**Background**

Schools and parents want a model that shows how a liquid carries force, and that learners build and then play with. The product is a kit for a wooden tabletop arm. It turns, lifts and grips, and is worked by hand through water-filled syringes. We expect to sell 20,000 kits a year.

**Goals**

- Reach at least 300 mm from the turning axis to the middle of the gripping faces.
- Swing through at least 75°.
- Pick up things standing on the table, and raise them by at least 250 mm.
- Keep a held thing within 10° of level over the whole lift.
- Grip things 20 to 60 mm wide, with a payload of 50 g.
- Make every movement, with the payload, on no more than 25 N of thumb force.
- Stay up, with the payload, when the lift control is let go.

**Constraints**

- There is no electricity. The arm is filled with plain tap water and used indoors.
- It stands on a table unclamped, with the payload at full reach in any direction of its swing.
- A 50 N shove on a control while the arm is blocked must not break it.
- The finished arm, filled and with its controls, weighs less than 600 g.
- Every loose piece lies flat in a carton of 280 x 200 mm inside.
- A learner builds it from ready-made pieces with household things only.

The designer's answer:

**What a thumb can deliver**

Each movement gets two equal syringes joined by a water-filled tube, so force and stroke pass 1:1. I allow 2.5 N of drag at each piston. A 25 N thumb then leaves 20 N at the working plunger. In a 5 ml syringe with a 12.5 mm bore (123 mm²) that is (25 - 2.5)/123, or 1.8 bar.

Pulling is weaker, because only the air outside pushes the working piston back. Tap water gives off air under suction, so I count on 0.8 bar: 0.08 x 123 - 2.5 = 7.3 N. This settles the bore. A 9 mm bore would pull with only 2.6 N, too little to turn the loaded arm, as shown below.

**Keeping the load level through 83° of lift**

A single boom with a fixed gripper is simplest, but it would tip the load by the full lift angle. I use two pairs of links as a near-parallelogram, with 226 and 227 mm between pivots. The gripper droops 3.7° at the bottom and rises 0.8° at the top. The wrist pivots are 29 mm apart against 27.5 mm at the tower, and that difference dips the pads toward the table.

The lift syringe stands between the tower plates and pushes the lower links 37 mm from their pivot. There the stroke is 44 mm. A longer lever would ease the thumb, but 60 mm needs a stroke of about 44 x 60/37 = 71 mm. The barrel has 60 mm inside, less 6 mm of seal.

The effective lever shrinks to 17.4 mm at the top, which gives 20 x 0.0174 = 0.35 N m. Boom, gripper and payload ask for about 0.27 N m when level, and so 0.15 N m at 56°. Pivot friction adds up to 0.13 N m, an estimate. The total is 0.28 N m, or about 21 N at the thumb.

**Turning with one ram that pushes and pulls**

Two pushing rams would avoid the weak pull, but they need a fourth pair of syringes. One ram on a crank pin 37 mm from the post does both. Its 50 mm stroke turns the arm 86°. The lever is shortest, 20 mm, at the end of the pull: 7.3 x 0.02 = 0.15 N m.

At full reach the arm and payload tip the turntable with about 0.32 N m. Its rim then presses on the base with about 6.7 N. At a friction of 0.2 that takes 6.7 x 0.2 x 0.0425 = 0.06 N m. Dry wood may take 0.13 N m, so the builder rubs candle wax on the sliding faces.

The turntable has two 85 mm discs, 9 mm apart. With one disc, the crank pin would hang on 3 mm of glued depth. Two discs carry the 20 N push as reactions of 35 N and 15 N. A beech ring glued on the post keeps the turntable down.

The turn syringe thrusts on an upright anchor. Its hole is smaller than the nozzle in its tube, and the tube flexes there so that the barrel can swing. The anchor has a tenon 8 mm deep in the base, because a 45 N thrust 22 mm up would peel off a foot that was only glued on its face.

**A gripper that closes when pushed**

The grip syringe lies on the platform, so it needs nothing but a tube along the boom. Its plunger moves a slider on two dowels. Two curved links then push the jaws' elbows, 25 mm from the jaw pivots. Near shut, each pad gets about 1.5 N before friction. Holding 50 g between pads at a friction of 0.5 takes 0.5 N each.

The pads are parallel on a 35 mm object. On a 60 mm block they splay by about 10° each and hold it by their rear edges, which 2 mm of foam softens.

**Wood, outlines and fits**

Forty pieces are 3 mm plywood, flat and routed from nested sheets. A laser would char the edges. Routing leaves a radius in inside corners, so halving slots and tab roots get 0.8 mm reliefs, and closed slots are 1 mm longer than their tabs. Glued slots are 3.2 mm wide. The hand rack's slots for a single sheet are 2.8 mm and grip dry.

The base is 9 mm MDF, flat enough to be the thrust face and heavy enough to hold the arm down. Dowels are 5 mm beech: glued in 5.1 mm holes, turning in 5.2 mm at the boom's four pivots and in 5.4 mm elsewhere. The ring is turned from beech rod, and the foam is blanked on a steel-rule die.

**Bought parts and three tubes**

Syringes, O-rings, elastics, a twist tie and soft 3 x 5 mm PVC tube are bought. The tubes are 210, 280 and 490 mm long for turn, lift and grip. They are pushed on without clamps, so that an overload can blow one off. The grip tube runs over the tower and between the links.

Eight O-rings hold the boom's dowels. They also press the links on their plates, and that friction helps to hold the payload.

**Building, filling and repair**

The tower is built round the lower syringe holder, then slotted into the upper disc, glued onto the lower one and dropped over the post. The ring and the gripper's keepers are glued against a 0.2 mm card shim, which sets their running gap. The lift syringe and links follow, then the gripper.

The hand syringes are racked, filled and bled, and each tube's free end goes on its working syringe. The grip plunger cannot reach the end of its barrel, so that syringe is filled separately and bled nozzle up.

The boom comes off once the elastics at the lift plunger's head are unwound, an O-ring is pulled off each dowel and the dowel is drawn out sideways. The grip syringe is built in behind glued plates; replacing it means cutting them. I accept that for a slider without loose fasteners.

**Check against the brief**

- Reach 300 mm: met, 357 mm with the boom level.
- Swing 75°: met, 86°.
- Pick up from the table and raise 250 mm: met, about 300 mm. The pads' lower edges stop 3 mm above the table on paper, and pivot play lets them touch.
- Within 10° of level: met. The worst is 3.7° at the bottom, plus about 1.7° of play.
- Objects of 20 to 60 mm: met. The pads open to 121 mm at their rear edges. Fully shut, they meet only at their front edges.
- 25 N of thumb force: met by calculation, with about 21 N for lifting. Turning has 0.15 N m against 0.06 N m if waxed. Unwaxed, the margin almost vanishes.
- Staying up when let go: to be tested. The level boom asks for 0.27 N m, and piston drag holds 5 N x 35 mm = 0.18 N m. The pivots must hold the other 0.09 to 0.10 N m, against an estimated 0.11 to 0.13 N m. The drag is only my allowance, and each newton less leaves the pivots 0.035 N m more, so it must be measured before the kit is released. The builder pushes the O-rings up until the boom stays.
- Standing unclamped: met. Straight ahead is worst: the arm overhangs the front edge with 0.32 - 2.0 N x 0.108 m = 0.10 N m, and the base resists with 2.4 N x 0.105 m = 0.25 N m.
- 50 N shove: to be tested. The pressure reaches 3.9 bar, and a tube should blow off before wood breaks. That isn't shown: on a 4 mm nozzle this pressure pushes the tube with only 0.39 x 12.6 = 4.9 N. Before release, the anchor, crank pin, syringe holders and gripper have to be worked out for the full 45 N.
- Under 600 g: met, about 490 g. A much thicker base would use up this margin.
- Carton: met. The longest piece is 246 mm and the base is 210 x 170 mm.
- Household things only: met, with glue, a card shim and a candle.

design.py (build123d, millimetres) builds the pieces and their assembly, and ends with product, the parts list, where each made piece names the folder of its shop programs. Its other words: bodies: what moves as one, the first standing still; joins: how the copies of a body hold; joints: a tree, each at 0 in the pose drawn; flexible: thin and springy; loops: pins that close a linkage; couples: gears, screws, belts and cables; cables: drawn only; order: each copy with the way it comes from, and how far; show: about six seconds of the product at work; carries: the load of its use; yearly: how many are made in a year; spec: the ratings, loads, sizes and flows of such a product; turn: leaves its place by turning; drives: what moves each axis; tools: tool points with their payload. Part 1 of 2:

FILE: design.py
"""Kit: a plywood arm that turns, lifts and grips, worked by three pairs of water-filled syringes."""

from math import acos, asin, atan2, cos, degrees, dist, hypot, pi, radians, sin, sqrt

from build123d import *


# ---- Stock and fits
PLY = 3  # sanded to 0.1
DOWEL_D, DOWEL_LEAD = 5, 0.3
PIVOT_LENGTH, POST_LENGTH, LONG_PIN, SHORT_PIN = 65, 35, 30, 15
GLUE_HOLE = 5.1  # for a glued dowel
PIVOT_HOLE, RUN_HOLE = 5.2, 5.4  # for a dowel that turns: at the boom's four pivots, and elsewhere
GLUE_SLOT, TIGHT_SLOT = 3.2, 2.8  # for a glued joint, and for a dry one, which still grips the thinnest sheet by 0.1
GAP = 0.2  # between sliding faces: the kit's card shim lies there while the keeper is set
SIDE_GAP = 0.3  # each side, between those that are cut to size
RELIEF = 0.8
MORTISE_OVER = 1  # a closed slot is so much longer than its tab
ORING_BORE, ORING_CORD = 4, 2.5  # they seal nothing: stretched 15% on a dowel or tube, each holds about 20 N; drawn unstretched
ORING_PRESS = 0.6  # on the boom each is pushed so far past touching its link; free on its outer side, it rolls back on the dowel and presses with about 6 N
BAND_W, BAND_T = 1.2, 0.8  # an elastic as stretched
TIE_D = 1

# ---- Pose
TURN, LIFT, JAW_OPEN = -7, 56, 34  # turntable from the base's long edge; lower link above level; each jaw from straight ahead
TURN_LIMITS, LIFT_LOWEST = (-38, 48), -27  # a piston bottoms at each of these
JAW_WIDEST, JAW_SHUT = 39, -9.8  # the slider is near the end of its slots; the pads meet

# ---- Syringe, 5 ml. It lies along z with the barrel's shoulder at 0 and the nozzle below.
BARREL_D, BORE, BARREL_LENGTH, BARREL_END, BARREL_BLEND = 14.4, 12.5, 61, 1, 1.5
FLANGE_LONG, FLANGE_WIDE, FLANGE_T = 25, 17, 1.5
NOZZLE_D, NOZZLE_LENGTH, NOZZLE_BORE, NOZZLE_TAPER = 4, 8, 2, 0.06  # 6% Luer slip taper, ISO 80369-7
PLUNGER_LENGTH, HEAD_D, HEAD_T = 76, 14, 1.5
RIB_T, RIB_REACH, RIB_WAIST, RIB_TAPER = 1, 6, 4, 24
GUIDE_DISC = 9  # on the plunger, back from the seal's face
SEAL_LENGTH, SEAL_SQUEEZE, STUD_D, STUD_LENGTH = 6, 0.4, 6, 4  # the seal's lips stand so far over the bore, and it snaps on a stud
TIE_HOLE, TIE_BACK, TIE_DROP = 1.5, 4, 2  # in a rib of the drilled plunger
TUBE_D, TUBE_BORE = 5, 3
TUBE_END, ANCHOR_TUBE_END = 9.5, 15  # the straight stretch of a tube at a nozzle
TUBE_SWELL = 1  # beyond the nozzle's tip it is back to its own size

# ---- Base and anchor. The origin is on the table, under the post.
BASE_L, BASE_W, BASE_T, BASE_CENTRE = 210, 170, 9, (-3, -16)
ANCHOR_AT = (83.5, -90)
ANCHOR_FOOT_L, ANCHOR_FOOT_H, ANCHOR_EYE_W, ANCHOR_EYE_R = 33, 14, 20, 7
# The eye squeezes the tube by a tenth, to a bore of 2, and is too small for the nozzle in its tube: that is pulled up against it, and a push bears there on 9 mm2
ANCHOR_HOLE, ANCHOR_SEAT = 4.5, 0.4  # the hole, in which the tube is drawn unsqueezed, and the cushion of tube between its mouth and the nozzle's tip
ANCHOR_TENON_L, ANCHOR_TENON_H = 24, 8
RING_D, RING_H, RING_EDGE = 15, 8, 0.3
RING_WELL = 1.2  # a countersink in its top takes the glue once it is set, so that none is wiped down to the disc

# ---- Turntable and tower: x runs back from the post, z is the height over the table.
DISC_D, DISC_GAP = 85, 9
DISC_Z = BASE_T + PLY + DISC_GAP  # underside of the upper disc
CRANK_AT = (-17.5, -33)
CRANK_ASIDE = 4.5  # the plunger's axis passes outside the pin
TURN_Z = DISC_Z + PLY + HEAD_D / 2 + 0.3
CONNECTOR_L, CONNECTOR_EAR, CONNECTOR_HALVING, CONNECTOR_FOOT = 25, 11, 30, 5
TOWER_Y = 22.5  # middle of each plate
TOWER_FRONT, TOWER_REAR, TOWER_HALVING = -28, 36, 4
LOWER_PIVOT, UPPER_PIVOT = (33.5, 141.5), (34.5, 169)
SEAT_AT, SEAT_HOLE = (12, 52), 6.2  # the lower holder rocks here
TOWER_BRACE_AT = (39.5, 157)  # floor of its halving joint
TOWER_OUTLINE = [(TOWER_FRONT, BASE_T + PLY, 0), (TOWER_REAR, BASE_T + PLY, 0), (TOWER_REAR - 16, 29, 16), (36.5, 49, -9),
                 (*UPPER_PIVOT, 9), (31.5, 168, 9.5), (-19.5, 57, -12), (TOWER_FRONT + 19, 25, 19)]
TOWER_BRACE = dict(chord=62, height=17, arch_chord=32, arch=7, slot=2.5, y=TOWER_Y)
SEAT_L, SEAT_TAB, SEAT_TUBE_HOLE = 26, 5, 5.9  # a light push fit on the tube; the barrel's shoulder and an O-ring carry the load

# ---- Boom: each link has its tower pivot at the origin and its wrist pivot on -x.
LINK_Y = TOWER_Y + PLY  # the O-rings press the links against the tower and the gripper
LOWER_LENGTH, UPPER_LENGTH, LINK_R = 226, 227, 9.5
TRUNNION_AT, TRUNNION_HOLE = (-36.5, 5.5), RUN_HOLE
LOWER_OUTLINE = [(-LOWER_LENGTH, 0, LINK_R), (-214, -13, -8), (-206, 0, 6), (-122, -62.5, -98), (-34.5, 5, 12), (-19, -36, -30),
                 (0, 0, LINK_R), (-23, 20, -14), (-121, -54, 108.5), (-217, 23.5, -14.5)]
UPPER_CREST = (-100, 49)  # of its middle line: two arcs meet there
BOOM_BRACE = dict(chord=70, height=20, arch_chord=36, arch=8, slot=3, y=LINK_Y)
BRACE_BLEND = 5  # at the feet of a brace's arch
UPPER_BRACES = [(-25, 31, 53), (-211, 20, 122)]  # floor of each halving joint, and the way that the brace points
LOWER_BRACE = (-204.5, -2, -78)
CRADLE_UP, CRADLE_DOWN, CRADLE_TAB = 10.5, 14, 4  # the upper holder, from its tabs
LASH_Y, LASH_DOWN, LASH_NOTCH, LASH_FLARE = 11, 10, 3, 5.5  # where its elastics lie
T_SLOT = 1.8  # takes a plunger's head and one of its ribs

# ---- Gripper: the origin is the lower wrist pivot.
WRIST_UPPER = (1, 29)  # a little wider than the tower's pivots, so that the pads dip to the table
DECK_Z = 7  # underside of the platform
SIDE_OUTLINE = [(0, 0, 8), (0.5, 29, 7.5), (-19.5, 16.5, -2), (-37, 9.5, 5), (-37, 6.5, 5), (-15, -1.5, -3)]
DECK_TAB = (-36, -18)
DECK_FRONT, DECK_NOSE_W, DECK_WIDEST, DECK_SHOULDER, DECK_NECK, DECK_TAIL, DECK_TAIL_W = -88, 36, -42, -4, 5, 58, 17
DECK_TAPER, DECK_TIP_W = 13, 12  # the end of its tail
GUIDE_SLOT = (-66, -37)
FLANGE_X, FLANGE_SLOT_L = -7.5, 16  # one wing of the flange stands in a slot of the platform
STRAPS_X = (22, 40)
PIN_Y, JAW_X = 7.5, -78
PLATE_W = 14
ELBOW, ELBOW_R = (9, 23.5), 7.5  # on a jaw: x forward from its pivot, y outward
JAW_LENGTH, JAW_SEAT, JAW_TIP_W = 102, 15, 5.5
JAW_HOLLOW = (41, -53, 75)  # the arc of its inner edge
TEETH, TOOTH_FIRST, TOOTH_PITCH, TOOTH_R, TOOTH_H = 4, 71, 10, 3, 2
DRIVE_LENGTH, DRIVE_W, DRIVE_BOW = 38.5, 13, 4
SLIDER_W, SLIDER_L, SLIDER_HEAD, SLIDER_LASH, GROOVE_PITCH = 30, 28, 9, 22, 4  # the syringe link, back from its dowels
PAD_W, PAD_H, PAD_CORNER, PAD_SLOT, PAD_DROP, FOAM_T = 30, 50, 0.5, 10, 14, 2

# ---- Rack: x runs from the nozzle plate's outer face toward the hand.
RACK_AT, RACK_ANGLE = (222, -111), -34
RACK_PITCH, RACK_L, RACK_W, RACK_GAP = 42, 126, 40, 60
RACK_BIG_HOLE, RACK_SMALL_HOLE = 15, 6.5
BAR_W, BAR_END, BAR_PROUD, BAR_NOTCH = 16, 13, 5, 5.5
HAND_WATER = {"grip": 40, "lift": 2, "turn": 19}  # length of the water in each hand syringe


# ---- Plane geometry
def turned(point, angle):
    c, s = cos(radians(angle)), sin(radians(angle))
    return (point[0] * c - point[1] * s, point[0] * s + point[1] * c)


def along(point, length, angle):
    return (point[0] + length * cos(radians(angle)), point[1] + length * sin(radians(angle)))


def bearing(a, b):
    return degrees(atan2(b[1] - a[1], b[0] - a[0]))


def belt(wheels):
    """The outline that a belt takes anticlockwise round wheels (x, y, r): r < 0 is a hollow, r = 0 a corner."""
    runs = []
    for a, b in zip(wheels, wheels[1:] + wheels[:1]):
        normal = bearing(a, b) - degrees(acos(round((a[2] - b[2]) / dist(a[:2], b[:2]), 12)))
        runs.append((along(a, a[2], normal), along(b, b[2], normal), normal))
    edges = []
    for wheel, (_, start, came), (end, onward, goes) in zip(wheels, runs[-1:] + runs, runs):
        sweep = (goes - came) % 360 - 360 * (wheel[2] < 0)
        if wheel[2]:
            edges.append(Edge.make_three_point_arc(start, along(wheel, wheel[2], came + sweep / 2), end))
        if dist(end, onward) > 1e-6:
            edges.append(Edge.make_line(end, onward))
    return Wire(edges)


def holes(diameter, *places):
    with Locations(*places):
        Circle(diameter / 2, mode=Mode.SUBTRACT)


def relieve(corner, angle):
    """Clears a square inside corner whose open side lies toward angle."""
    holes(2 * RELIEF, along(corner, RELIEF - 0.01, angle))


def notch(floor, angle, depth, width=GLUE_SLOT):
    """A halving slot, from the middle of its floor out toward angle."""
    with Locations(Location(floor, angle)):
        Rectangle(depth, width, align=(Align.MIN, Align.CENTER), mode=Mode.SUBTRACT)
    for side in (1, -1):
        relieve(along(floor, side * width / 2, angle + 90), angle - side * 45)


def mortise(centre, length, angle=0):
    """A plain closed slot for a tab of that length, whose corners stop just short of the slot's round ones."""
    with Locations(Location(centre, angle)):
        RectangleRounded(length + MORTISE_OVER, GLUE_SLOT, RELIEF, mode=Mode.SUBTRACT)


def tab(root, angle, width, length=PLY):
    """A tab, from the middle of its root out toward angle."""
    with Locations(Location(root, angle)):
        Rectangle(length, width, align=(Align.MIN, Align.CENTER))
    for side in (1, -1):
        relieve(along(root, side * width / 2, angle + 90), angle + side * 45)


def t_slot(head, angle, stem):
    """For a plunger whose head has its outer face at head, and which points toward angle."""
    with Locations(Location(along(head, T_SLOT / 2, angle), angle)):
        SlotCenterToCenter(HEAD_D, T_SLOT, rotation=90, mode=Mode.SUBTRACT)
        Rectangle(stem, T_SLOT, align=(Align.MIN, Align.CENTER), mode=Mode.SUBTRACT)


def segment(chord, height, mode=Mode.ADD):
    """A circle's segment that stands on the x axis."""
    arc = Edge.make_three_point_arc((chord / 2, 0), (0, height), (-chord / 2, 0))
    add(Face(Wire([arc, Edge.make_line((-chord / 2, 0), (chord / 2, 0))])), mode=mode)


# ---- Base
def make_base():
    with BuildPart() as base:
        with BuildSketch():
            with Locations(BASE_CENTRE):
                Rectangle(BASE_L, BASE_W)
            holes(GLUE_HOLE, (0, 0))
            with Locations(ANCHOR_AT):
                SlotCenterToCenter(ANCHOR_TENON_L, GLUE_SLOT, rotation=turn_bearing, mode=Mode.SUBTRACT)
        extrude(amount=BASE_T)
    return base.part


def make_anchor_foot():
    with BuildPart() as foot:
        with BuildSketch():
            segment(ANCHOR_FOOT_L, ANCHOR_FOOT_H)
            tab((0, 0), -90, ANCHOR_TENON_L, ANCHOR_TENON_H)
            notch((0, ANCHOR_FOOT_H / 2), 90, ANCHOR_FOOT_H)
        extrude(amount=PLY)
    return foot.part


def make_anchor_eye():
    eye = (0, TURN_Z - BASE_T)
    with BuildPart() as plate:
        with BuildSketch():
            add(Face(belt([(-ANCHOR_EYE_W / 2, 0, 0), (ANCHOR_EYE_W / 2, 0, 0), (*eye, ANCHOR_EYE_R)])))
            notch((0, ANCHOR_FOOT_H / 2), -90, ANCHOR_FOOT_H)
            holes(ANCHOR_HOLE, eye)
        extrude(amount=PLY)
    return plate.part


def make_retaining_ring():
    with BuildPart() as ring:
        with BuildSketch():
            Circle(RING_D / 2)
            holes(GLUE_HOLE, (0, 0))
        extrude(amount=RING_H)
        chamfer(ring.edges().filter_by(GeomType.CIRCLE).sort_by(SortBy.RADIUS)[-2:], RING_EDGE)
        chamfer(ring.faces().sort_by(Axis.Z)[-1].inner_wires()[0].edges(), RING_WELL)
    return ring.part


def dowel(length):
    with BuildPart() as rod:
        Cylinder(DOWEL_D / 2, length, align=(Align.CENTER, Align.CENTER, Align.MIN))
        chamfer(rod.edges().filter_by(GeomType.CIRCLE), DOWEL_LEAD)
    return rod.part


def make_post():
    return dowel(POST_LENGTH)


def make_pivot_dowel():
    return dowel(PIVOT_LENGTH)


def make_long_pin():
    return dowel(LONG_PIN)


def make_short_pin():
    return dowel(SHORT_PIN)


# ---- Turntable and tower
def make_lower_disc():
    with BuildPart() as disc:
        with BuildSketch():
            Circle(DISC_D / 2)
            for way in (0, 180):
                notch(along((0, 0), DISC_D / 2 - CONNECTOR_FOOT, way), way, DISC_D)
            holes(RUN_HOLE, (0, 0))
            holes(GLUE_HOLE, CRANK_AT)
        extrude(amount=PLY)
    return disc.part


def make_upper_disc():
    with BuildPart() as disc:
        with BuildSketch():
            Circle(DISC_D / 2)
            for way in (0, 180):
                notch(along((0, 0), CONNECTOR_HALVING, way), way, DISC_D)
            for side in (1, -1):
                notch((TOWER_HALVING, side * TOWER_Y), 0, DISC_D)
            holes(RUN_HOLE, (0, 0))
            holes(GLUE_HOLE, CRANK_AT)
        extrude(amount=PLY)
    return disc.part


def make_disc_connector():
    rim, inner, floor, top = DISC_D / 2, DISC_D / 2 - CONNECTOR_L, BASE_T + PLY, DISC_Z + PLY + CONNECTOR_EAR
    with BuildPart() as connector:
        with BuildSketch():
            add(Face(belt([(inner, floor, 0), (rim, floor, 0), (rim - 7, top - 7, 7), (inner + 4, top - 4, 4)])))
            with Locations((rim, floor)):  # its foot stops short of the base
                Rectangle(CONNECTOR_FOOT, PLY - 2 * GAP, align=Align.MAX)
            relieve((rim - CONNECTOR_FOOT, floor), -135)
            notch((CONNECTOR_HALVING, DISC_Z + PLY / 2), 180, CONNECTOR_L)
        extrude(amount=PLY)
    return connector.part


def make_tower_plate():
    with BuildPart() as plate:
        with BuildSketch():
            add(Face(belt(TOWER_OUTLINE)))
            notch((TOWER_HALVING, DISC_Z + PLY / 2), 180, DISC_D)
            notch(TOWER_BRACE_AT, 0, 10)
            holes(PIVOT_HOLE, LOWER_PIVOT, UPPER_PIVOT)
            holes(SEAT_HOLE, SEAT_AT)
        extrude(amount=PLY)
    return plate.part


def brace(chord, height, arch_chord, arch, slot, y):
    with BuildPart() as plate:
        with BuildSketch() as outline:
            segment(chord, height)
            segment(arch_chord, arch, Mode.SUBTRACT)
            fillet([v for v in outline.vertices() if abs(v.X) < y], BRACE_BLEND)
            for side in (1, -1):
                notch((side * y, slot), -90, height)
        extrude(amount=PLY)
    return plate.part


def make_tower_brace():
    return brace(**TOWER_BRACE)


def make_lower_holder():
    half = TOWER_Y - PLY / 2 - SIDE_GAP
    with BuildPart() as holder:
        with BuildSketch():
            Rectangle(SEAT_L, 2 * half)
            for side in (1, -1):
                tab((0, side * half), side * 90, SEAT_TAB, PLY + SIDE_GAP)
            holes(SEAT_TUBE_HOLE, (0, 0))
        extrude(amount=PLY)
    return holder.part


# ---- Boom
def make_lower_link():
    with BuildPart() as link:
        with BuildSketch():
            add(Face(belt(LOWER_OUTLINE)))
            notch(LOWER_BRACE[:2], LOWER_BRACE[2], 10)
            holes(PIVOT_HOLE, (0, 0), (-LOWER_LENGTH, 0))
            holes(TRUNNION_HOLE, TRUNNION_AT)
        extrude(amount=PLY)
    return link.part


def make_upper_link():
    with BuildPart() as link:
        with BuildSketch():
            for end, way in (((0, 0), 1), ((-UPPER_LENGTH, 0), -1)):
                SlotArc(Edge.make_tangent_arc(UPPER_CREST, (way, 0), end), 2 * LINK_R)
            for x, y, angle in UPPER_BRACES:
                notch((x, y), angle, 10)
            holes(PIVOT_HOLE, (0, 0), (-UPPER_LENGTH, 0))
        extrude(amount=PLY)
    return link.part


def make_boom_brace():
    return brace(**BOOM_BRACE)


def make_upper_holder():
    half, dip = LINK_Y - PLY / 2 - SIDE_GAP, LASH_Y + 1
    right = [(half - 2, 2 - CRADLE_DOWN, 2), (half - 2, CRADLE_UP - 2, 2),
             (dip + LASH_FLARE, CRADLE_UP - 4, 4), (dip, CRADLE_UP - LASH_NOTCH + 1, -1), (dip - LASH_FLARE, CRADLE_UP - 4, 4)]
    with BuildPart() as holder:
        with BuildSketch():
            add(Face(belt(right + [(-x, y, r) for x, y, r in right[::-1]])))
            for side in (1, -1):
                tab((side * half, 0), 90 - side * 90, CRADLE_TAB, PLY + SIDE_GAP)
                with Locations((side * dip, -CRADLE_DOWN)):
                    SlotCenterToCenter(2 * (CRADLE_DOWN - LASH_DOWN + 1), 2, rotation=90, mode=Mode.SUBTRACT)
            t_slot((0, 0), -90, CRADLE_DOWN)
        extrude(amount=PLY)
    return holder.part


# ---- Gripper
def make_side_plate():
    with BuildPart() as plate:
        with BuildSketch():
            add(Face(belt(SIDE_OUTLINE)))
            mortise((sum(DECK_TAB) / 2, DECK_Z + PLY / 2), DECK_TAB[1] - DECK_TAB[0])
            holes(PIVOT_HOLE, (0, 0), WRIST_UPPER)
        extrude(amount=PLY)
    return plate.part


def make_platform():
    half, tail = TOWER_Y - PLY / 2, DECK_TAIL_W / 2
    near = [(DECK_FRONT + 10, 10 - DECK_NOSE_W / 2, 10), (DECK_WIDEST, -half, 0), (DECK_SHOULDER, -half, 0), (DECK_NECK, -tail - 2, -2),
            (DECK_TAIL - DECK_TAPER, 5 - tail, 5), (DECK_TAIL - 2, 2 - DECK_TIP_W / 2, 2)]
    with BuildPart() as platform:
        with BuildSketch():
            add(Face(belt(near + [(x, -y, r) for x, y, r in near[::-1]])))
            for side in (1, -1):
                tab((sum(DECK_TAB) / 2, side * half), side * 90, DECK_TAB[1] - DECK_TAB[0])
                with Locations((sum(GUIDE_SLOT) / 2, side * PIN_Y)):
                    RectangleRounded(GUIDE_SLOT[1] - GUIDE_SLOT[0], RUN_HOLE, 1, mode=Mode.SUBTRACT)
                holes(RUN_HOLE, (JAW_X, side * PIN_Y))
            with Locations((FLANGE_X + FLANGE_T - T_SLOT / 2, 0)):
                SlotCenterToCenter(FLANGE_SLOT_L, T_SLOT, rotation=90, mode=Mode.SUBTRACT)
        extrude(amount=PLY)
    return platform.part


def make_small_plate():
    with BuildPart() as plate:
        with BuildSketch():
            SlotCenterToCenter(2 * PIN_Y, PLATE_W, rotation=90)
            holes(GLUE_HOLE, (0, PIN_Y), (0, -PIN_Y))
        extrude(amount=PLY)
    return plate.part


def make_syringe_link():
    half = SLIDER_W / 2
    with BuildPart() as link:
        with BuildSketch():
            add(Face(belt([(0, PIN_Y, half - PIN_Y), (-7.5, 0, -2), (0, -PIN_Y, half - PIN_Y), (SLIDER_L - 2, 2 - half, 2), (SLIDER_L - 2, half - 2, 2)])))
            holes(2, *[(x, y) for x in (SLIDER_LASH - GROOVE_PITCH, SLIDER_LASH) for y in (half, -half)])  # grooves for the elastic
            t_slot((SLIDER_HEAD, 0), 0, SLIDER_L)
            holes(GLUE_HOLE, (0, PIN_Y), (0, -PIN_Y))
        extrude(amount=PLY)
    return link.part


def make_drive_link():
    with BuildPart() as link:
        with BuildSketch():
            SlotArc(Edge.make_three_point_arc((0, 0), (DRIVE_LENGTH / 2, DRIVE_BOW), (DRIVE_LENGTH, 0)), DRIVE_W)
            holes(RUN_HOLE, (0, 0))
            holes(GLUE_HOLE, (DRIVE_LENGTH, 0))
        extrude(amount=PLY)
    return link.part


def make_jaw():
    x, y, hollow = JAW_HOLLOW
    heel = along((x, y), hollow, degrees(asin((JAW_SEAT - y) / hollow)))  # where the inner edge runs into the pad's seat
    with BuildPart() as jaw:
        with BuildSketch() as outline:
            add(Face(belt([(0, 0, PLATE_W / 2), (23.5, 6.5, -13), (x, y, -hollow), (*heel, 0), (JAW_LENGTH, JAW_SEAT, 0),
                           (JAW_LENGTH - 1, JAW_SEAT + JAW_TIP_W - 1, 1), (84, 53, -29), (42, -36, 69), (19, 36.5, -7), (*ELBOW, ELBOW_R)])))
            plain = outline.vertices()
            with Locations((x, y)), PolarLocations(hollow + TOOTH_R - TOOTH_H, TEETH, TOOTH_FIRST, TEETH * TOOTH_PITCH):
                Circle(TOOTH_R)
            fillet([v for v in outline.vertices() if abs(dist((v.X, v.Y), (x, y)) - hollow) < 0.2 and min(v.distance(p) for p in plain) > 0.01], 1.5)
            tab((JAW_LENGTH - PAD_W / 2, JAW_SEAT), -90, PAD_SLOT)
            holes(RUN_HOLE, (0, 0), ELBOW)
        extrude(amount=PLY)
    return jaw.part


def make_pad_plate():
    with BuildPart() as pad:
        with BuildSketch():
            RectangleRounded(PAD_W, PAD_H, PAD_CORNER)
            mortise((0, PAD_H / 2 - PAD_DROP), PAD_SLOT)
            mortise((0, 0), PAD_SLOT, 90)  # for fitting the pad crosswise
        extrude(amount=PLY)
    return pad.part


def make_pad_foam():
    with BuildPart() as foam:
        with BuildSketch():
            RectangleRounded(PAD_W, PAD_H, PAD_CORNER)
        extrude(amount=FOAM_T)
    return foam.part


# ---- Rack
RACK_Z = RACK_W / 2 + BAR_PROUD
BAR_FLOOR = RACK_Z - BAR_W + BAR_NOTCH  # from the syringes' axes to the floors of the halving joints
FLANGE_PLATES = (PLY + RACK_GAP, 2 * PLY + RACK_GAP + FLANGE_T)


def rack_plate(hole):
    with BuildPart() as plate:
        with BuildSketch():
            SlotOverall(RACK_L, RACK_W)
            for x in (RACK_PITCH / 2, -RACK_PITCH / 2):
                for side in (1, -1):
                    notch((x, side * BAR_FLOOR), side * 90, BAR_W, TIGHT_SLOT)
            with GridLocations(RACK_PITCH, 0, 3, 1):
                Circle(hole / 2, mode=Mode.SUBTRACT)
        extrude(amount=PLY)
    return plate.part


def make_flange_plate():
    return rack_plate(RACK_BIG_HOLE)


def make_nozzle_plate():
    return rack_plate(RACK_SMALL_HOLE)


def make_cross_piece():
    span = FLANGE_PLATES[1] + PLY
    with BuildPart() as bar:
        with BuildSketch():
            with Locations((span / 2, RACK_Z - BAR_W / 2)):
                RectangleRounded(span + 2 * BAR_END, BAR_W, BAR_W / 2 - 0.5)
            notch((PLY / 2, BAR_FLOOR), -90, BAR_W, TIGHT_SLOT)
            notch(((FLANGE_PLATES[0] + span) / 2, BAR_FLOOR), -90, BAR_W, PLY + FLANGE_T + TIGHT_SLOT)
        extrude(amount=PLY)
    return bar.part


# ---- Bought parts
def revolved(*profile):
    with BuildPart() as part:
        with BuildSketch(Plane.XZ):
            Polygon(*profile, align=None)
        revolve(axis=Axis.Z)
    return part.part


NOZZLE_ROOT = NOZZLE_D + NOZZLE_TAPER * NOZZLE_LENGTH


def make_syringe_barrel():
    with BuildPart() as barrel:
        add(revolved((NOZZLE_BORE / 2, -NOZZLE_LENGTH), (NOZZLE_D / 2, -NOZZLE_LENGTH), (NOZZLE_ROOT / 2, 0), (BARREL_D / 2, 0),
                     (BARREL_D / 2, BARREL_LENGTH), (BORE / 2, BARREL_LENGTH), (BORE / 2, BARREL_END), (NOZZLE_BORE / 2, BARREL_END)))
        fillet(barrel.edges().filter_by(GeomType.CIRCLE).group_by(SortBy.RADIUS)[-1].sort_by(Axis.Z)[0], BARREL_BLEND)
        with BuildSketch(Plane.XY.offset(BARREL_LENGTH - FLANGE_T)):
            wing = FLANGE_LONG / 2 - 5
            add(Face(belt([(wing, 0, 5), (0, 0, FLANGE_WIDE / 2), (-wing, 0, 5), (0, 0, FLANGE_WIDE / 2)])))
            holes(BORE, (0, 0))
        extrude(amount=FLANGE_T)
    return barrel.part


def make_syringe_plunger():
    """The face of its seal is at z = 0."""
    neck = PLUNGER_LENGTH - HEAD_T
    edge = [(RIB_REACH, SEAL_LENGTH + 1), (RIB_REACH, PLUNGER_LENGTH - RIB_TAPER), (RIB_WAIST, neck)]
    with BuildPart() as plunger:
        add(revolved((0, SEAL_LENGTH - STUD_LENGTH), (STUD_D / 2 + 1, SEAL_LENGTH - STUD_LENGTH), (STUD_D / 2 + 1, SEAL_LENGTH - 2), (STUD_D / 2, SEAL_LENGTH - 2),
                     (STUD_D / 2, SEAL_LENGTH), (RIB_REACH, SEAL_LENGTH), edge[0], (0, SEAL_LENGTH + 1)))
        for plane in (Plane.XZ, Plane.YZ):
            with BuildSketch(plane):
                Polygon(*edge, *[(-x, z) for x, z in edge[::-1]], align=None)
            extrude(amount=RIB_T / 2, both=True)
        with BuildSketch(Plane.XY.offset(GUIDE_DISC)):
            Circle(RIB_REACH + 0.1)
        extrude(amount=RIB_T)
        with BuildSketch(Plane.XY.offset(neck)):
            Circle(HEAD_D / 2)
        extrude(amount=HEAD_T)
    return plunger.part


def make_drilled_plunger():
    with BuildPart() as plunger:
        add(make_syringe_plunger())
        with BuildSketch(Plane.YZ), Locations((-TIE_DROP, PLUNGER_LENGTH - TIE_BACK)):
            Circle(TIE_HOLE / 2)
        extrude(amount=RIB_T, both=True, mode=Mode.SUBTRACT)
    return plunger.part


def make_piston_seal():
    lip, waist, stud = BORE / 2 + SEAL_SQUEEZE, BORE / 2 - 0.6, STUD_D / 2
    return revolved((0, 0), (waist, 0), (lip, 0.5), (lip, 1.5), (waist, 2), (waist, SEAL_LENGTH - 2), (lip, SEAL_LENGTH - 1.5), (lip, SEAL_LENGTH - 0.5), (waist, SEAL_LENGTH),
                    (stud, SEAL_LENGTH), (stud, SEAL_LENGTH - 2), (stud + 1, SEAL_LENGTH - 2), (stud + 1, SEAL_LENGTH - STUD_LENGTH), (0, SEAL_LENGTH - STUD_LENGTH))


def tube_end(length, swell):
    """The end of a tube, with the barrel's origin. Its bore is stretched 1 mm and more over the nozzle, and its wall keeps its area."""
    tip, grip = -NOZZLE_LENGTH, 0.04
    at_tip, at_root = (sqrt(TUBE_D**2 - TUBE_BORE**2 + d**2) for d in (NOZZLE_D, NOZZLE_ROOT))
    return revolved((TUBE_BORE / 2, -length), (TUBE_D / 2, -length), (TUBE_D / 2, tip - swell), (at_tip / 2, tip), (at_root / 2, 0),
                    (NOZZLE_ROOT / 2 - grip, 0), (NOZZLE_D / 2 - grip, tip), (TUBE_BORE / 2, tip - swell))


def make_o_ring():
    with BuildPart() as ring:
        Torus((ORING_BORE + ORING_CORD) / 2, ORING_CORD / 2)
    return ring.part


def elastic(wheels):
    """A band stretched round wheels (x, y, r)."""
    with BuildPart() as band:
        with BuildSketch():
            add(Face(belt([(x, y, r + BAND_T) for x, y, r in wheels])))
            add(Face(belt(wheels)), mode=Mode.SUBTRACT)
        extrude(amount=BAND_W / 2, both=True)
    return band.part


def make_barrel_elastic():
    """Round the gripper's barrel and the platform's tail; the origin is on the barrel's axis."""
    half, top = DECK_TAIL_W / 2, -BARREL_D / 2
    return elastic([(-half, top, 0), (-half, top - PLY, 0), (half, top - PLY, 0), (half, top, 0), (0, 0, BARREL_D / 2)])


def plunger_elastic(half, back):
    """Round a plunger, so far back from its head, and the plate that lies on its ribs."""
    reach = RIB_WAIST + (RIB_REACH - RIB_WAIST) * (back + BAND_W / 2 - HEAD_T) / (RIB_TAPER - HEAD_T)
    right = [(RIB_T / 2, -reach, 0), (half, RIB_T / 2, 0), (half, RIB_T / 2 + PLY, 0), (RIB_T / 2, reach, 0)]
    return elastic(right + [(-x, y, r) for x, y, r in right[::-1]])


def cord(path, diameter):
    with BuildPart() as loop:
        with BuildSketch(Plane(path @ 0, z_dir=path % 0)):
            Circle(diameter / 2)
        sweep(path=path)
    return loop.part


def make_head_elastic():
    """From the notches of the upper holder down under the plunger's head; the origin is the middle of the head's outer face."""
    r = BAND_W / 2
    top, back, front = CRADLE_UP - LASH_NOTCH + r + 0.3, RIB_T / 2 + PLY + r, RIB_T / 2 - r
    right = [(LASH_Y + 1, back, top), (LASH_Y + 1, front, top), (HEAD_D / 2, -2.5, -HEAD_T - r), (1.5, -RIB_WAIST - 1, -HEAD_T - 2 * r)]
    with BuildLine() as path:
        FilletPolyline(*right, *[(-x, y, z) for x, y, z in right[::-1]], radius=0.8, close=True)
    return cord(path.wire(), BAND_W)


def make_twist_tie():
    """Through the drilled plunger, round its head and round the crank pin; the origin is on the head's outer face, TIE_DROP below its middle."""
    r, rim = TIE_D / 2, sqrt((HEAD_D / 2) ** 2 - (TIE_DROP - TIE_D / 2) ** 2)
    pin = (-DOWEL_D / 2, CRANK_ASIDE)
    path = belt([(*pin, DOWEL_D / 2 + r), (0.3, 0.3 - rim, 0.45 + r), (TIE_BACK - 1, 1.5 - rim, 1), (TIE_BACK - 1, rim - 1.5, 1), (0.3, rim - 0.3, 0.45 + r)])
    with BuildPart() as tie:
        add(cord(path, TIE_D))
        with BuildSketch(Plane((*along(pin, DOWEL_D / 2 + r, 215), 0), z_dir=(*turned((1, 0), 215), 0))):
            Circle(0.8 * TIE_D)  # the twisted ends
        extrude(amount=5)
    return tie.part


# ---- Where everything stands
def upright(y=0):
    """For a plate whose drawing's x and y become x and z, centred on y."""
    return Pos(0, y + PLY / 2, 0) * Rot(90, 0, 0)


def across(x, z, angle):
    """For a plate that spans the arm: its drawing's y points toward angle from (x, z)."""
    c, s = turned((1, 0), angle)
    return Plane((x, 0, z), x_dir=(0, 1, 0), z_dir=(s, 0, -c)).location * Pos(0, 0, -PLY / 2)


def pitched(point, angle):
    """A frame at (x, z) whose x axis is raised by angle."""
    return Pos(point[0], 0, point[1]) * Rot(0, -angle, 0)


def flipped(side):
    """For a flat piece that is turned over when side is -1."""
    return Pos(0, 0, PLY / 2) * Rot(90 - 90 * side, 0, 0) * Pos(0, 0, -PLY / 2)


def at(frame, x=0, y=0, z=0):
    return [round(v, 3) for v in (frame * Pos(x, y, z)).position]


def way(frame, x, y, z):
    return [round(v, 5) for v in ((frame * Pos(x, y, z)).position - frame.position).normalized()]


def boom_pose(lift):
    """The lower wrist pivot, the upper link's angle, the gripper's pitch and the upper holder's pivot."""
    wrist = along(LOWER_PIVOT, -LOWER_LENGTH, -lift)
    span, spacing = dist(wrist, UPPER_PIVOT), hypot(*WRIST_UPPER)
    lean = bearing(wrist, UPPER_PIVOT) + degrees(acos((span**2 + spacing**2 - UPPER_LENGTH**2) / (2 * span * spacing)))
    trunnion = turned(TRUNNION_AT, -lift)
    return wrist, bearing(along(wrist, spacing, lean), UPPER_PIVOT), lean - bearing((0, 0), WRIST_UPPER), (LOWER_PIVOT[0] + trunnion[0], LOWER_PIVOT[1] + trunnion[1])


def ram_pose(start, pin, aside):
    """Length and bearing of a syringe from start, whose axis passes aside to the left of pin."""
    return sqrt(dist(start, pin) ** 2 - aside**2), bearing(start, pin) + degrees(asin(aside / dist(start, pin)))


def lever(length, angle):
    """In metres: the lever of a ram whose length is a function of a joint's angle."""
    return abs(length(angle + 0.5) - length(angle - 0.5)) / radians(1) / 1000


def grip_pose(opening):
    """The far jaw's elbow, and the x of the slider's dowels."""
    forward, out = turned(ELBOW, opening)
    return (JAW_X - forward, PIN_Y + out), JAW_X - forward + sqrt(DRIVE_LENGTH**2 - out**2)

SIDES = (-1, 1)  # near, far
RIB_SEAT = (RIB_T + PLY) / 2  # from a plunger's axis to the middle of the plate on its ribs
ANCHOR_GAP = NOZZLE_LENGTH + ANCHOR_SEAT + PLY / 2  # from the anchor's middle to the barrel's shoulder
wrist_at, upper_angle, hand_pitch, trunnion_at = boom_pose(LIFT)
crank_at = turned(CRANK_AT, TURN)
turn_length, turn_bearing = ram_pose(ANCHOR_AT, crank_at, CRANK_ASIDE)
lift_length, lift_bearing = ram_pose(SEAT_AT, trunnion_at, RIB_SEAT)
elbow_at, slider_x = grip_pose(JAW_OPEN)

tower = Rot(0, 0, TURN)
lower = tower * pitched(LOWER_PIVOT, -LIFT)
upper = tower * pitched(UPPER_PIVOT, upper_angle)
hand = tower * pitched(wrist_at, hand_pitch)
seat = tower * pitched(SEAT_AT, lift_bearing - 90)
anchor = Pos(*ANCHOR_AT, 0) * Rot(0, 0, turn_bearing + 180)
rack = Pos(*RACK_AT, RACK_Z) * Rot(0, 0, RACK_ANGLE)

JAW_Z = DECK_Z + PLY + GAP
KEEPER_Z = DECK_Z - GAP - PLY
GRIP_Z = DECK_Z + PLY + BARREL_D / 2
SLIDER_Z = GRIP_Z + RIB_T / 2
DRIVE_Z = JAW_Z + PLY + GAP
jaws = [hand * Pos(JAW_X, s * PIN_Y, JAW_Z) * Rot(0, 0, 180 - s * JAW_OPEN) * flipped(-s) for s in SIDES]
drive_links = [hand * Pos(slider_x, s * PIN_Y, DRIVE_Z) * Rot(0, 0, s * bearing((slider_x, PIN_Y), elbow_at)) * flipped(-s) for s in SIDES]
pads = [jaw * Pos(JAW_LENGTH - PAD_W / 2, JAW_SEAT - PLY / 2, PLY / 2) * Rot(0, 90 + 90 * s, 0) * Pos(0, 0, PAD_DROP - PAD_H / 2) * upright() for jaw, s in zip(jaws, SIDES)]
pivots = [tower * Pos(LOWER_PIVOT[0], 0, LOWER_PIVOT[1]), tower * Pos(UPPER_PIVOT[0], 0, UPPER_PIVOT[1]), hand, hand * Pos(WRIST_UPPER[0], 0, WRIST_UPPER[1])]
braces = [(upper, *UPPER_BRACES[0]), (upper, *UPPER_BRACES[1]), (lower, *LOWER_BRACE)]

# The six syringes: 1 turn, 2 lift, 3 grip, then their hand syringes 4, 5, 6. Each has its barrel's frame and the length of its water.
CIRCUITS = ("turn", "lift", "grip")
TOWARD_X, TOWARD_MINUS_X = Rot(0, 90, 0), Rot(0, -90, 0)
hand_shoulder = FLANGE_PLATES[1] - BARREL_LENGTH
barrels = [anchor * Pos(-ANCHOR_GAP, 0, TURN_Z) * TOWARD_MINUS_X * Rot(0, 0, -90), seat * Pos(0, 0, PLY / 2) * Rot(0, 0, -90),
           hand * Pos(FLANGE_X + BARREL_LENGTH, 0, GRIP_Z) * TOWARD_MINUS_X * Rot(0, 0, -90),
           *[rack * Pos(hand_shoulder, y * RACK_PITCH, 0) * TOWARD_X for y in (1, 0, -1)]]
flange_rolls = (-55, 0, 90, 0, 0, 0)
heads = [turn_length - ANCHOR_GAP - DOWEL_D / 2, lift_length - PLY / 2, FLANGE_X + BARREL_LENGTH - slider_x - SLIDER_HEAD]
waters = [head - PLUNGER_LENGTH - BARREL_END for head in heads] + [HAND_WATER[c] for c in CIRCUITS]
plungers = [barrel * Pos(0, 0, BARREL_END + water) for barrel, water in zip(barrels, waters)]
lift_head, grip_head = (plungers[i] * Pos(0, 0, PLUNGER_LENGTH) for i in (1, 2))

if __name__ == "__main__":
    tower_plate, connector, lower_link, upper_link, boom_brace = make_tower_plate(), make_disc_connector(), make_lower_link(), make_upper_link(), make_boom_brace()
    pivot_dowel, long_pin, short_pin, o_ring = make_pivot_dowel(), make_long_pin(), make_short_pin(), make_o_ring()
    side_plate, small_plate, drive_link, jaw, pad_plate, pad_foam = make_side_plate(), make_small_plate(), make_drive_link(), make_jaw(), make_pad_plate(), make_pad_foam()
    flange_plate, cross_piece = make_flange_plate(), make_cross_piece()
    barrel, plunger, seal, short_end, strap = make_syringe_barrel(), make_syringe_plunger(), make_piston_seal(), tube_end(TUBE_END, TUBE_SWELL), make_barrel_elastic()
    assembly = Compound(children=[
        Pos(0, 0, 0) * make_base(),  # Base-1
        Pos(0, 0, 0) * make_post(),  # Post-1
        Pos(0, 0, DISC_Z + PLY + GAP) * make_retaining_ring(),  # Retaining ring-1
        anchor * Pos(0, 0, BASE_T) * upright() * make_anchor_foot(),  # Anchor foot-1
        anchor * across(0, BASE_T, 90) * make_anchor_eye(),  # Anchor eye-1
        tower * Pos(0, 0, BASE_T) * make_lower_disc(),  # Lower disc-1
        tower * Pos(0, 0, DISC_Z) * make_upper_disc(),  # Upper disc-1
        *[tower * Rot(0, 0, angle) * upright() * connector for angle in (180, 0)],  # Disc connector
        *[tower * upright(s * TOWER_Y) * tower_plate for s in SIDES],  # Tower plate
        tower * across(*TOWER_BRACE_AT, 0) * Pos(0, -TOWER_BRACE["slot"], 0) * make_tower_brace(),  # Tower brace-1
        tower * Pos(*CRANK_AT, BASE_T) * long_pin,  # Long pin-1
        seat * Pos(0, 0, -PLY / 2) * make_lower_holder(),  # Lower holder-1
        seat * across(RIB_SEAT, lift_length, 90) * make_upper_holder(),  # Upper holder-1
        *[lower * upright(s * LINK_Y) * lower_link for s in SIDES],  # Lower link
        *[upper * upright(s * LINK_Y) * upper_link for s in SIDES],  # Upper link
        *[link * across(x, z, angle) * Pos(0, -BOOM_BRACE["slot"], 0) * boom_brace for link, x, z, angle in braces],  # Boom brace
        *[pivot * Pos(0, PIVOT_LENGTH / 2, 0) * Rot(90, 0, 0) * pivot_dowel for pivot in pivots],  # Pivot dowel
        *[pivot * Pos(0, s * (LINK_Y + (PLY + ORING_CORD) / 2 - ORING_PRESS), 0) * Rot(90, 0, 0) * o_ring for pivot in pivots for s in SIDES],  # O-ring
        *[hand * upright(s * TOWER_Y) * side_plate for s in SIDES],  # Side plate
        hand * Pos(0, 0, DECK_Z) * make_platform(),  # Platform-1
        *[hand * Pos(JAW_X, 0, z) * small_plate for z in (DRIVE_Z, KEEPER_Z)],  # Small plate
        *[hand * Pos(slider_x, 0, z) * small_plate for z in (SLIDER_Z + PLY, JAW_Z, KEEPER_Z)],  # Small plate
        *[hand * Pos(JAW_X, s * PIN_Y, DRIVE_Z + PLY - SHORT_PIN) * short_pin for s in SIDES],  # Short pin
        *[hand * Pos(elbow_at[0], s * elbow_at[1], DRIVE_Z + PLY - SHORT_PIN) * short_pin for s in SIDES],  # Short pin
        *[hand * Pos(slider_x, s * PIN_Y, SLIDER_Z + 2 * PLY - LONG_PIN) * long_pin for s in SIDES],  # Long pin
        hand * Pos(slider_x, 0, SLIDER_Z) * make_syringe_link(),  # Syringe link-1
        *[place * drive_link for place in drive_links],  # Drive link
        *[place * jaw for place in jaws],  # Jaw
        *[place * pad_plate for place in pads],  # Pad plate
        *[place * Pos(0, 0, PLY) * pad_foam for place in pads],  # Pad foam
        *[hand * Pos(elbow_at[0], s * elbow_at[1], JAW_Z - ORING_CORD / 2) * o_ring for s in SIDES],  # O-ring
        barrels[0] * Pos(0, 0, -ANCHOR_GAP - (PLY + ORING_CORD) / 2) * o_ring,  # O-ring-11
        barrels[1] * Pos(0, 0, -PLY - ORING_CORD / 2) * o_ring,  # O-ring-12
        rack * across(PLY / 2, 0, 90) * make_nozzle_plate(),  # Nozzle plate-1
        *[rack * across(x + PLY / 2, 0, 90) * flange_plate for x in FLANGE_PLATES],  # Flange plate
        *[rack * Rot(roll, 0, 0) * upright(s * RACK_PITCH / 2) * cross_piece for roll in (180, 0) for s in SIDES],  # Cross piece
        *[place * Rot(0, 0, roll) * barrel for place, roll in zip(barrels, flange_rolls)],  # Syringe barrel
        plungers[0] * make_drilled_plunger(),  # Drilled plunger-1
        *[place * plunger for place in plungers[1:]],  # Syringe plunger
        *[place * seal for place in plungers],  # Piston seal
        barrels[0] * tube_end(ANCHOR_TUBE_END, ANCHOR_SEAT),  # Anchor tube end-1
        barrels[3] * short_end,  # Turn tube end-1
        *[barrels[i] * short_end for i in (1, 4)],  # Lift tube end
        *[barrels[i] * short_end for i in (2, 5)],  # Grip tube end
        anchor * Pos(DOWEL_D / 2 - turn_length, 0, TURN_Z - TIE_DROP) * make_twist_tie(),  # Twist tie-1
        lift_head * make_head_elastic(),  # Head elastic-1
        lift_head * Pos(0, 0, -LASH_DOWN) * plunger_elastic(LASH_Y, LASH_DOWN),  # Holder elastic-1
        grip_head * Pos(0, 0, SLIDER_HEAD - SLIDER_LASH) * plunger_elastic(SLIDER_W / 2 - 0.8, SLIDER_LASH - SLIDER_HEAD),  # Link elastic-1
        *[barrels[2] * Pos(0, 0, FLANGE_X + BARREL_LENGTH - x) * strap for x in STRAPS_X],  # Barrel elastic
    ])


def copies(piece, *numbers):
    return [f"{piece}-{n}" for n in numbers]


def joined(how, one, *others):
    return [[one, other, how] for other in others]


def put(names, frame=None, *direction, travel=20):
    """A step of the assembly: names come from that direction of the frame."""
    names = [names] if isinstance(names, str) else names
    return {"put": names, "from": way(frame, *direction), "travel": travel} if frame else {"put": names}


def wound(name, how="wound"):
    return {"put": [name], "in_place": how}


def syringe(n):
    return [f"Syringe barrel-{n}", f"Syringe plunger-{n - 1}" if n > 1 else "Drilled plunger-1", f"Piston seal-{n}"]


def hinge(name, on, moves, frame, axis, limits, **more):
    return {"name": name, "type": "hinge", "on": on, "moves": moves, "at": at(frame), "axis": way(frame, *axis), "range": limits, **more}


def ram(name, on, moves, n, limits, **more):
    return {"name": name, "type": "slide", "on": on, "moves": moves, "at": at(plungers[n - 1]), "axis": way(plungers[n - 1], 0, 0, 1), "range": limits, **more}


def span(*values):
    return [round(min(values), 2), round(max(values), 2)]


def through(body, frame, point, direction):
    return [body, at(frame, *point), way(frame, *direction)]


def water(n):
    """The dyed water in a syringe, from its piston to the end of its barrel."""
    barrel_body, plunger_body = SYRINGE_BODIES[n - 1]
    ends = [through(plunger_body, plungers[n - 1], (0, 0, 0), (0, 0, -1)), through(barrel_body, barrels[n - 1], (0, 0, BARREL_END), (0, 0, -1))]
    return {"d": BORE - GAP, "finish": f"{DEEP_DYES[CIRCUITS[(n - 1) % 3]]} plastic", "through": ends}


def line(n, *course):
    """The tube of circuit n with its water, from the working piston to the hand piston."""
    def end(n, sense):
        barrel_body, plunger_body = SYRINGE_BODIES[n - 1]
        mouth = ANCHOR_TUBE_END if n == 1 else TUBE_END
        return [through(plunger_body, plungers[n - 1], (0, 0, 0), (0, 0, sense)), through(barrel_body if n > 1 else "base", barrels[n - 1], (0, 0, -mouth), (0, 0, sense))]

    return {"d": TUBE_D, "finish": f"{DYES[CIRCUITS[n - 1]]} plastic", "through": [*end(n, -1), *[through(*point) for point in course], *end(n + 3, 1)[::-1]]}


world = Pos(0, 0, 0)
X, Y, Z = (1, 0, 0), (0, 1, 0), (0, 0, 1)
_, low_upper, low_pitch, low_trunnion = boom_pose(LIFT_LOWEST)
grip_ends = [grip_pose(opening)[1] for opening in (JAW_WIDEST, JAW_SHUT)]
turn_ends = [ram_pose(ANCHOR_AT, turned(CRANK_AT, limit), CRANK_ASIDE) for limit in TURN_LIMITS]
strokes = {"turn": span(*[length - turn_length for length, _ in turn_ends]), "lift": span(0, ram_pose(SEAT_AT, low_trunnion, RIB_SEAT)[0] - lift_length), "grip": span(*[slider_x - x for x in grip_ends])}
THUMB, DRAG, PAYLOAD = 25, 2.5, 0.05
PISTON_AREA = pi * BORE**2 / 4
BAR = round(10 * (THUMB - DRAG) / PISTON_AREA, 1)
SUCTION = 0.8  # bar; the air that tap water gives off by then takes 5 mm of a hand plunger's stroke at most
PUSH, PULL = THUMB - 2 * DRAG, SUCTION / 10 * PISTON_AREA - DRAG  # at a working plunger; only the air outside drives it back in
turn_levers = [lever(lambda a: ram_pose(ANCHOR_AT, turned(CRANK_AT, a), CRANK_ASIDE)[0], angle) for angle in range(TURN_LIMITS[0], TURN_LIMITS[1] + 1)]
lift_levers = [lever(lambda a: ram_pose(SEAT_AT, boom_pose(a)[3], RIB_SEAT)[0], angle) for angle in range(LIFT_LOWEST, LIFT + 1)]
DYES = {"turn": "#d3d060", "lift": "#5a1008", "grip": "#1583e0"}  # the water in a tube
DEEP_DYES = {"turn": "#c9c000", "lift": "#200303", "grip": "#04106e"}  # and in a barrel
PLYWOOD = ["Anchor foot", "Anchor eye", "Lower disc", "Upper disc", "Disc connector", "Tower plate", "Tower brace", "Lower holder", "Upper holder", "Lower link", "Upper link", "Boom brace",
           "Side plate", "Platform", "Small plate", "Syringe link", "Drive link", "Jaw", "Pad plate", "Nozzle plate", "Flange plate", "Cross piece"]
BEECH = ["Post", "Pivot dowel", "Long pin", "Short pin", "Retaining ring"]
SYRINGE = "syringe 5 ml with Luer slip nozzle, used as a water cylinder"
SYRINGE_BODIES = [("turn barrel", "turn plunger"), ("lift barrel", "lift plunger"), ("gripper", "slider"), *[("base", f"{circuit} hand plunger") for circuit in CIRCUITS]]
RACK_COPIES = ["Nozzle plate-1", *copies("Flange plate", 1, 2), *copies("Cross piece", 1, 2, 3, 4)]


def made(name, material, finish):
    return {name: {"folder": name.lower().replace(" ", "_"), "material": material, "finish": finish}}


def tube(circuit):
    return {"bought": "soft PVC tube 3 x 5, its end on a nozzle", "material": "PVC", "finish": f"{DYES[circuit]} plastic", "flexible": True, "grams": 0.2}


def band(colour):
    return {"bought": "small elastic band", "material": "rubber NR", "finish": f"{colour} rubber", "grams": 0.1}


product = {
    "name": "Kit",
    "yearly": 20000,
    "pieces": {
        **made("Base", "MDF", "MDF"),
        **{name: entry for piece in PLYWOOD for name, entry in made(piece, "plywood", "plywood").items()},
        **{name: entry for piece in BEECH for name, entry in made(piece, "beech", "beech").items()},
        **made("Pad foam", "foam", "#d9d10a plastic"),
        "Syringe barrel": {"bought": SYRINGE, "material": "PP", "finish": "clear", "grams": 2.7},
        "Syringe plunger": {"bought": SYRINGE, "material": "PP", "finish": "white plastic", "grams": 1.8},
        "Drilled plunger": {"bought": SYRINGE, "material": "PP", "finish": "white plastic", "grams": 1.8},
        "Piston seal": {"bought": SYRINGE, "material": "rubber", "finish": "#efe9d8 rubber", "grams": 0.6},
        "Anchor tube end": tube("turn"), "Turn tube end": tube("turn"), "Lift tube end": tube("lift"), "Grip tube end": tube("grip"),
        "O-ring": {"bought": f"ORING {ORING_BORE}x{ORING_CORD}"},
        "Twist tie": {"bought": "twist tie, coated wire", "finish": "white plastic", "flexible": True, "grams": 0.2},
        # One size of band, wound two or three times; each is drawn as one stretched loop
        "Head elastic": band("#4a2348"), "Holder elastic": band("#4a2348"), "Link elastic": band("#d23a1e"), "Barrel elastic": band("#d23a1e"),
    },
    "bodies": {
        "base": ["Base-1"],
        # The jaws' pins float in the platform, and the boom's dowels between their O-rings; each counts with the plates that carry it
        "turntable": ["Lower disc-1", "Upper disc-1", *copies("Disc connector", 1, 2), *copies("Tower plate", 1, 2), "Tower brace-1", "Long pin-1",
                      *copies("Pivot dowel", 1, 2), *copies("O-ring", 1, 2, 3, 4)],
        "lower links": [*copies("Lower link", 1, 2), "Boom brace-3"],
        "upper links": [*copies("Upper link", 1, 2), *copies("Boom brace", 1, 2)],
        "gripper": [*copies("Side plate", 1, 2), "Platform-1", *copies("Small plate", 1, 2), *copies("Short pin", 1, 2), *copies("Pivot dowel", 3, 4), *copies("O-ring", 5, 6, 7, 8),
                    "Syringe barrel-3", "Grip tube end-1", *copies("Barrel elastic", 1, 2)],
        "slider": [*syringe(3)[1:], "Syringe link-1", *copies("Small plate", 3, 4, 5), *copies("Long pin", 2, 3), "Link elastic-1"],
        "near drive link": ["Drive link-1", "Short pin-3", "O-ring-9"],
        "far drive link": ["Drive link-2", "Short pin-4", "O-ring-10"],
        "near jaw": ["Jaw-1", "Pad plate-1", "Pad foam-1"],
        "far jaw": ["Jaw-2", "Pad plate-2", "Pad foam-2"],
        "turn barrel": ["Syringe barrel-1"],
        "turn plunger": [*syringe(1)[1:], "Twist tie-1"],
        "lift barrel": ["Lower holder-1", "Syringe barrel-2", "Lift tube end-1", "O-ring-12"],
        "lift plunger": [*syringe(2)[1:], "Upper holder-1", "Head elastic-1", "Holder elastic-1"],
        **{f"{circuit} hand plunger": syringe(n)[1:] for n, circuit in enumerate(CIRCUITS, 4)},
    },
    "joins": [
        *joined("glue", "Base-1", "Post-1", "Anchor foot-1", "Anchor eye-1"), *joined("glue", "Post-1", "Retaining ring-1"), *joined("glue", "Anchor foot-1", "Anchor eye-1"),
        *[join for disc in ("Lower disc-1", "Upper disc-1") for join in joined("glue", disc, *copies("Tower plate", 1, 2), *copies("Disc connector", 1, 2), "Long pin-1")],
        *joined("glue", "Tower brace-1", *copies("Tower plate", 1, 2)),
        *joined("glue", "Boom brace-1", *copies("Upper link", 1, 2)), *joined("glue", "Boom brace-2", *copies("Upper link", 1, 2)), *joined("glue", "Boom brace-3", *copies("Lower link", 1, 2)),
        *joined("glue", "Platform-1", *copies("Side plate", 1, 2)),
        *[join for n in (1, 2) for join in joined("glue", f"Small plate-{n}", *copies("Short pin", 1, 2))],
        *[join for n in (3, 4, 5) for join in joined("glue", f"Small plate-{n}", *copies("Long pin", 2, 3))],
        *[[f"Drive link-{n}", f"Short pin-{n + 2}", "glue"] for n in (1, 2)],
        *[join for n in (1, 2) for join in joined("glue", f"Pad plate-{n}", f"Jaw-{n}", f"Pad foam-{n}")],  # the foam is self-adhesive
        *[join for n in (1, 2, 3, 4) for join in joined("press", f"Pivot dowel-{n}", *copies("O-ring", 2 * n - 1, 2 * n))],
        *[[pin, f"O-ring-{n}", "press"] for n, pin in enumerate(("Short pin-3", "Short pin-4", "Anchor tube end-1", "Lift tube end-1"), 9)],
        *[[end, f"Syringe barrel-{n}", "press"] for n, end in enumerate(("Anchor tube end-1", "Lift tube end-1", "Grip tube end-1", "Turn tube end-1", "Lift tube end-2", "Grip tube end-2"), 1)],
        *joined("press", "Lower holder-1", "Lift tube end-1"), *joined("press", "Anchor eye-1", "Anchor tube end-1"),
        *[join for n in (1, 2, 3, 4) for join in joined("press", f"Cross piece-{n}", *RACK_COPIES[:3])],
        *joined("tie", "Twist tie-1", "Drilled plunger-1"),
        *joined("tie", "Head elastic-1", "Upper holder-1", "Syringe plunger-1"), *joined("tie", "Holder elastic-1", "Upper holder-1", "Syringe plunger-1"),
        *joined("tie", "Link elastic-1", "Syringe link-1", "Syringe plunger-2"),
        *[join for n in (1, 2) for join in joined("tie", f"Barrel elastic-{n}", "Platform-1", "Syringe barrel-3")],
    ],
    "joints": [
        hinge("turn", "base", "turntable", Pos(0, 0, DISC_Z), Z, [limit - TURN for limit in TURN_LIMITS]),
        hinge("lift", "turntable", "lower links", pivots[0], Y, [LIFT_LOWEST - LIFT, 0], holds_by=["O-ring-1", "Lower link-1"]),
        hinge("upper pivot", "turntable", "upper links", pivots[1], Y, span(0, upper_angle - low_upper - 0.5)),
        hinge("wrist", "lower links", "gripper", hand, Y, span(0, LIFT - LIFT_LOWEST + hand_pitch - low_pitch + 0.5)),
        ram("grip", "gripper", "slider", 3, strokes["grip"]),
        *[hinge(f"{side} jaw", "gripper", f"{side} jaw", hand * Pos(JAW_X, s * PIN_Y, JAW_Z + PLY / 2), (0, 0, s), span(JAW_OPEN - JAW_WIDEST - 0.1, JAW_OPEN - JAW_SHUT + 0.1)) for side, s in zip(("near", "far"), SIDES)],
        *[hinge(f"{side} drive link", "slider", f"{side} drive link", hand * Pos(slider_x, s * PIN_Y, DRIVE_Z + PLY / 2), (0, 0, s), [-2, 7]) for side, s in zip(("near", "far"), SIDES)],
        hinge("turn swing", "base", "turn barrel", anchor * Pos(0, 0, TURN_Z), Z, [-9, 1], flexes="Anchor tube end-1"),
        ram("turn ram", "turn barrel", "turn plunger", 1, strokes["turn"]),
        hinge("lift rock", "turntable", "lift barrel", seat, Y, [-14, 1]),
        ram("lift ram", "lift barrel", "lift plunger", 2, strokes["lift"]),
        *[ram(f"{circuit} hand", "base", f"{circuit} hand plunger", n, span(*[-end for end in strokes[circuit]])) for n, circuit in enumerate(CIRCUITS, 4)],
    ],
    "loops": [
        {"between": ["upper links", "gripper"], "at": at(pivots[3]), "axis": way(tower, *Y)},
        {"between": ["lift plunger", "lower links"], "at": at(seat, RIB_SEAT, 0, lift_length), "axis": way(tower, *Y)},
        {"between": ["turn plunger", "turntable"], "at": at(tower, *CRANK_AT, TURN_Z - TIE_DROP), "axis": list(Z)},
        *[{"between": [f"{side} drive link", f"{side} jaw"], "at": at(hand, elbow_at[0], s * elbow_at[1], JAW_Z + PLY / 2), "axis": way(hand, *Z)} for side, s in zip(("near", "far"), SIDES)],
    ],
    "couples": [{"follows": f"{circuit} hand", "drive": drive, "ratio": -1, "cable": True} for circuit, drive in zip(CIRCUITS, ("turn ram", "lift ram", "grip"))],
    # rated: on the shortest lever of the travel, in the weaker way that is loaded; peak: pushed, on the longest. Speeds are a hand's.
    # Turn: at full reach the arm and its payload tip the turntable with 0.32 N m, and it rubs with 0.06 N m waxed (0.13 dry); the pull gives 0.15 at its weakest.
    # Lift: the two pistons' drag holds the empty boom. The eight O-rings press the links on their plates, whose friction holds the payload too.
    # With the pivots' play the pads come to rest on the table just before the piston bottoms.
    "drives": [
        {"joint": "turn", "by": syringe(1)[:2], "rated": round(PULL * min(turn_levers), 2), "peak": round(PUSH * max(turn_levers), 2), "speed": 60},
        {"joint": "lift", "by": syringe(2)[:2], "rated": round(PUSH * min(lift_levers), 2), "peak": round(PUSH * max(lift_levers), 2), "speed": 60},
        {"joint": "grip", "by": syringe(3)[:2], "rated": PUSH, "peak": PUSH, "speed": 30},
    ],
    "tools": [{"on": "Platform-1", "at": at(hand, JAW_X - JAW_LENGTH + PAD_W / 2, 0, 0), "payload_kg": PAYLOAD}],
    # There is nothing electric. Each circuit is fed by a hand: turn by 210 mm of tube, lift by 280 mm and grip by 490 mm.
    # Each tube is one length, unclamped so that an overload blows it off; its ends are pieces, and the rest and the water are cables
    "cables": [
        line(1, ("base", world, (112, -101.5, 46), (0.77, 0.1, 0.63)), ("base", world, (147, -81, 62), (0.85, 0.5, -0.2)), ("base", world, (190, -63, 42), (0.9, 0.1, -0.4))),
        line(2, ("turntable", tower, (25, -11.5, 27), (0.78, -0.62, 0)), ("turntable", tower, (42, -17, 28.5), (1, -0.2, 0.22)), ("base", world, (135, -56, 55), (0.9, -0.43, -0.02))),
        line(3, ("gripper", hand, (74, 1.5, 13), (0.72, 0.23, -0.65)), ("upper links", upper, (-26, 0, 26), (1, 0, 0)),
             ("turntable", tower, (62, 0, 160), (0.45, -0.15, -0.9)), ("base", world, (116, -71, 45), (0.62, -0.6, -0.5))),
        *[water(n) for n in range(1, 7)],
    ],
    "order": [
        put("Base-1"), put("Post-1", world, *Z), put("Anchor foot-1", world, *Z), put("Anchor eye-1", world, *Z),
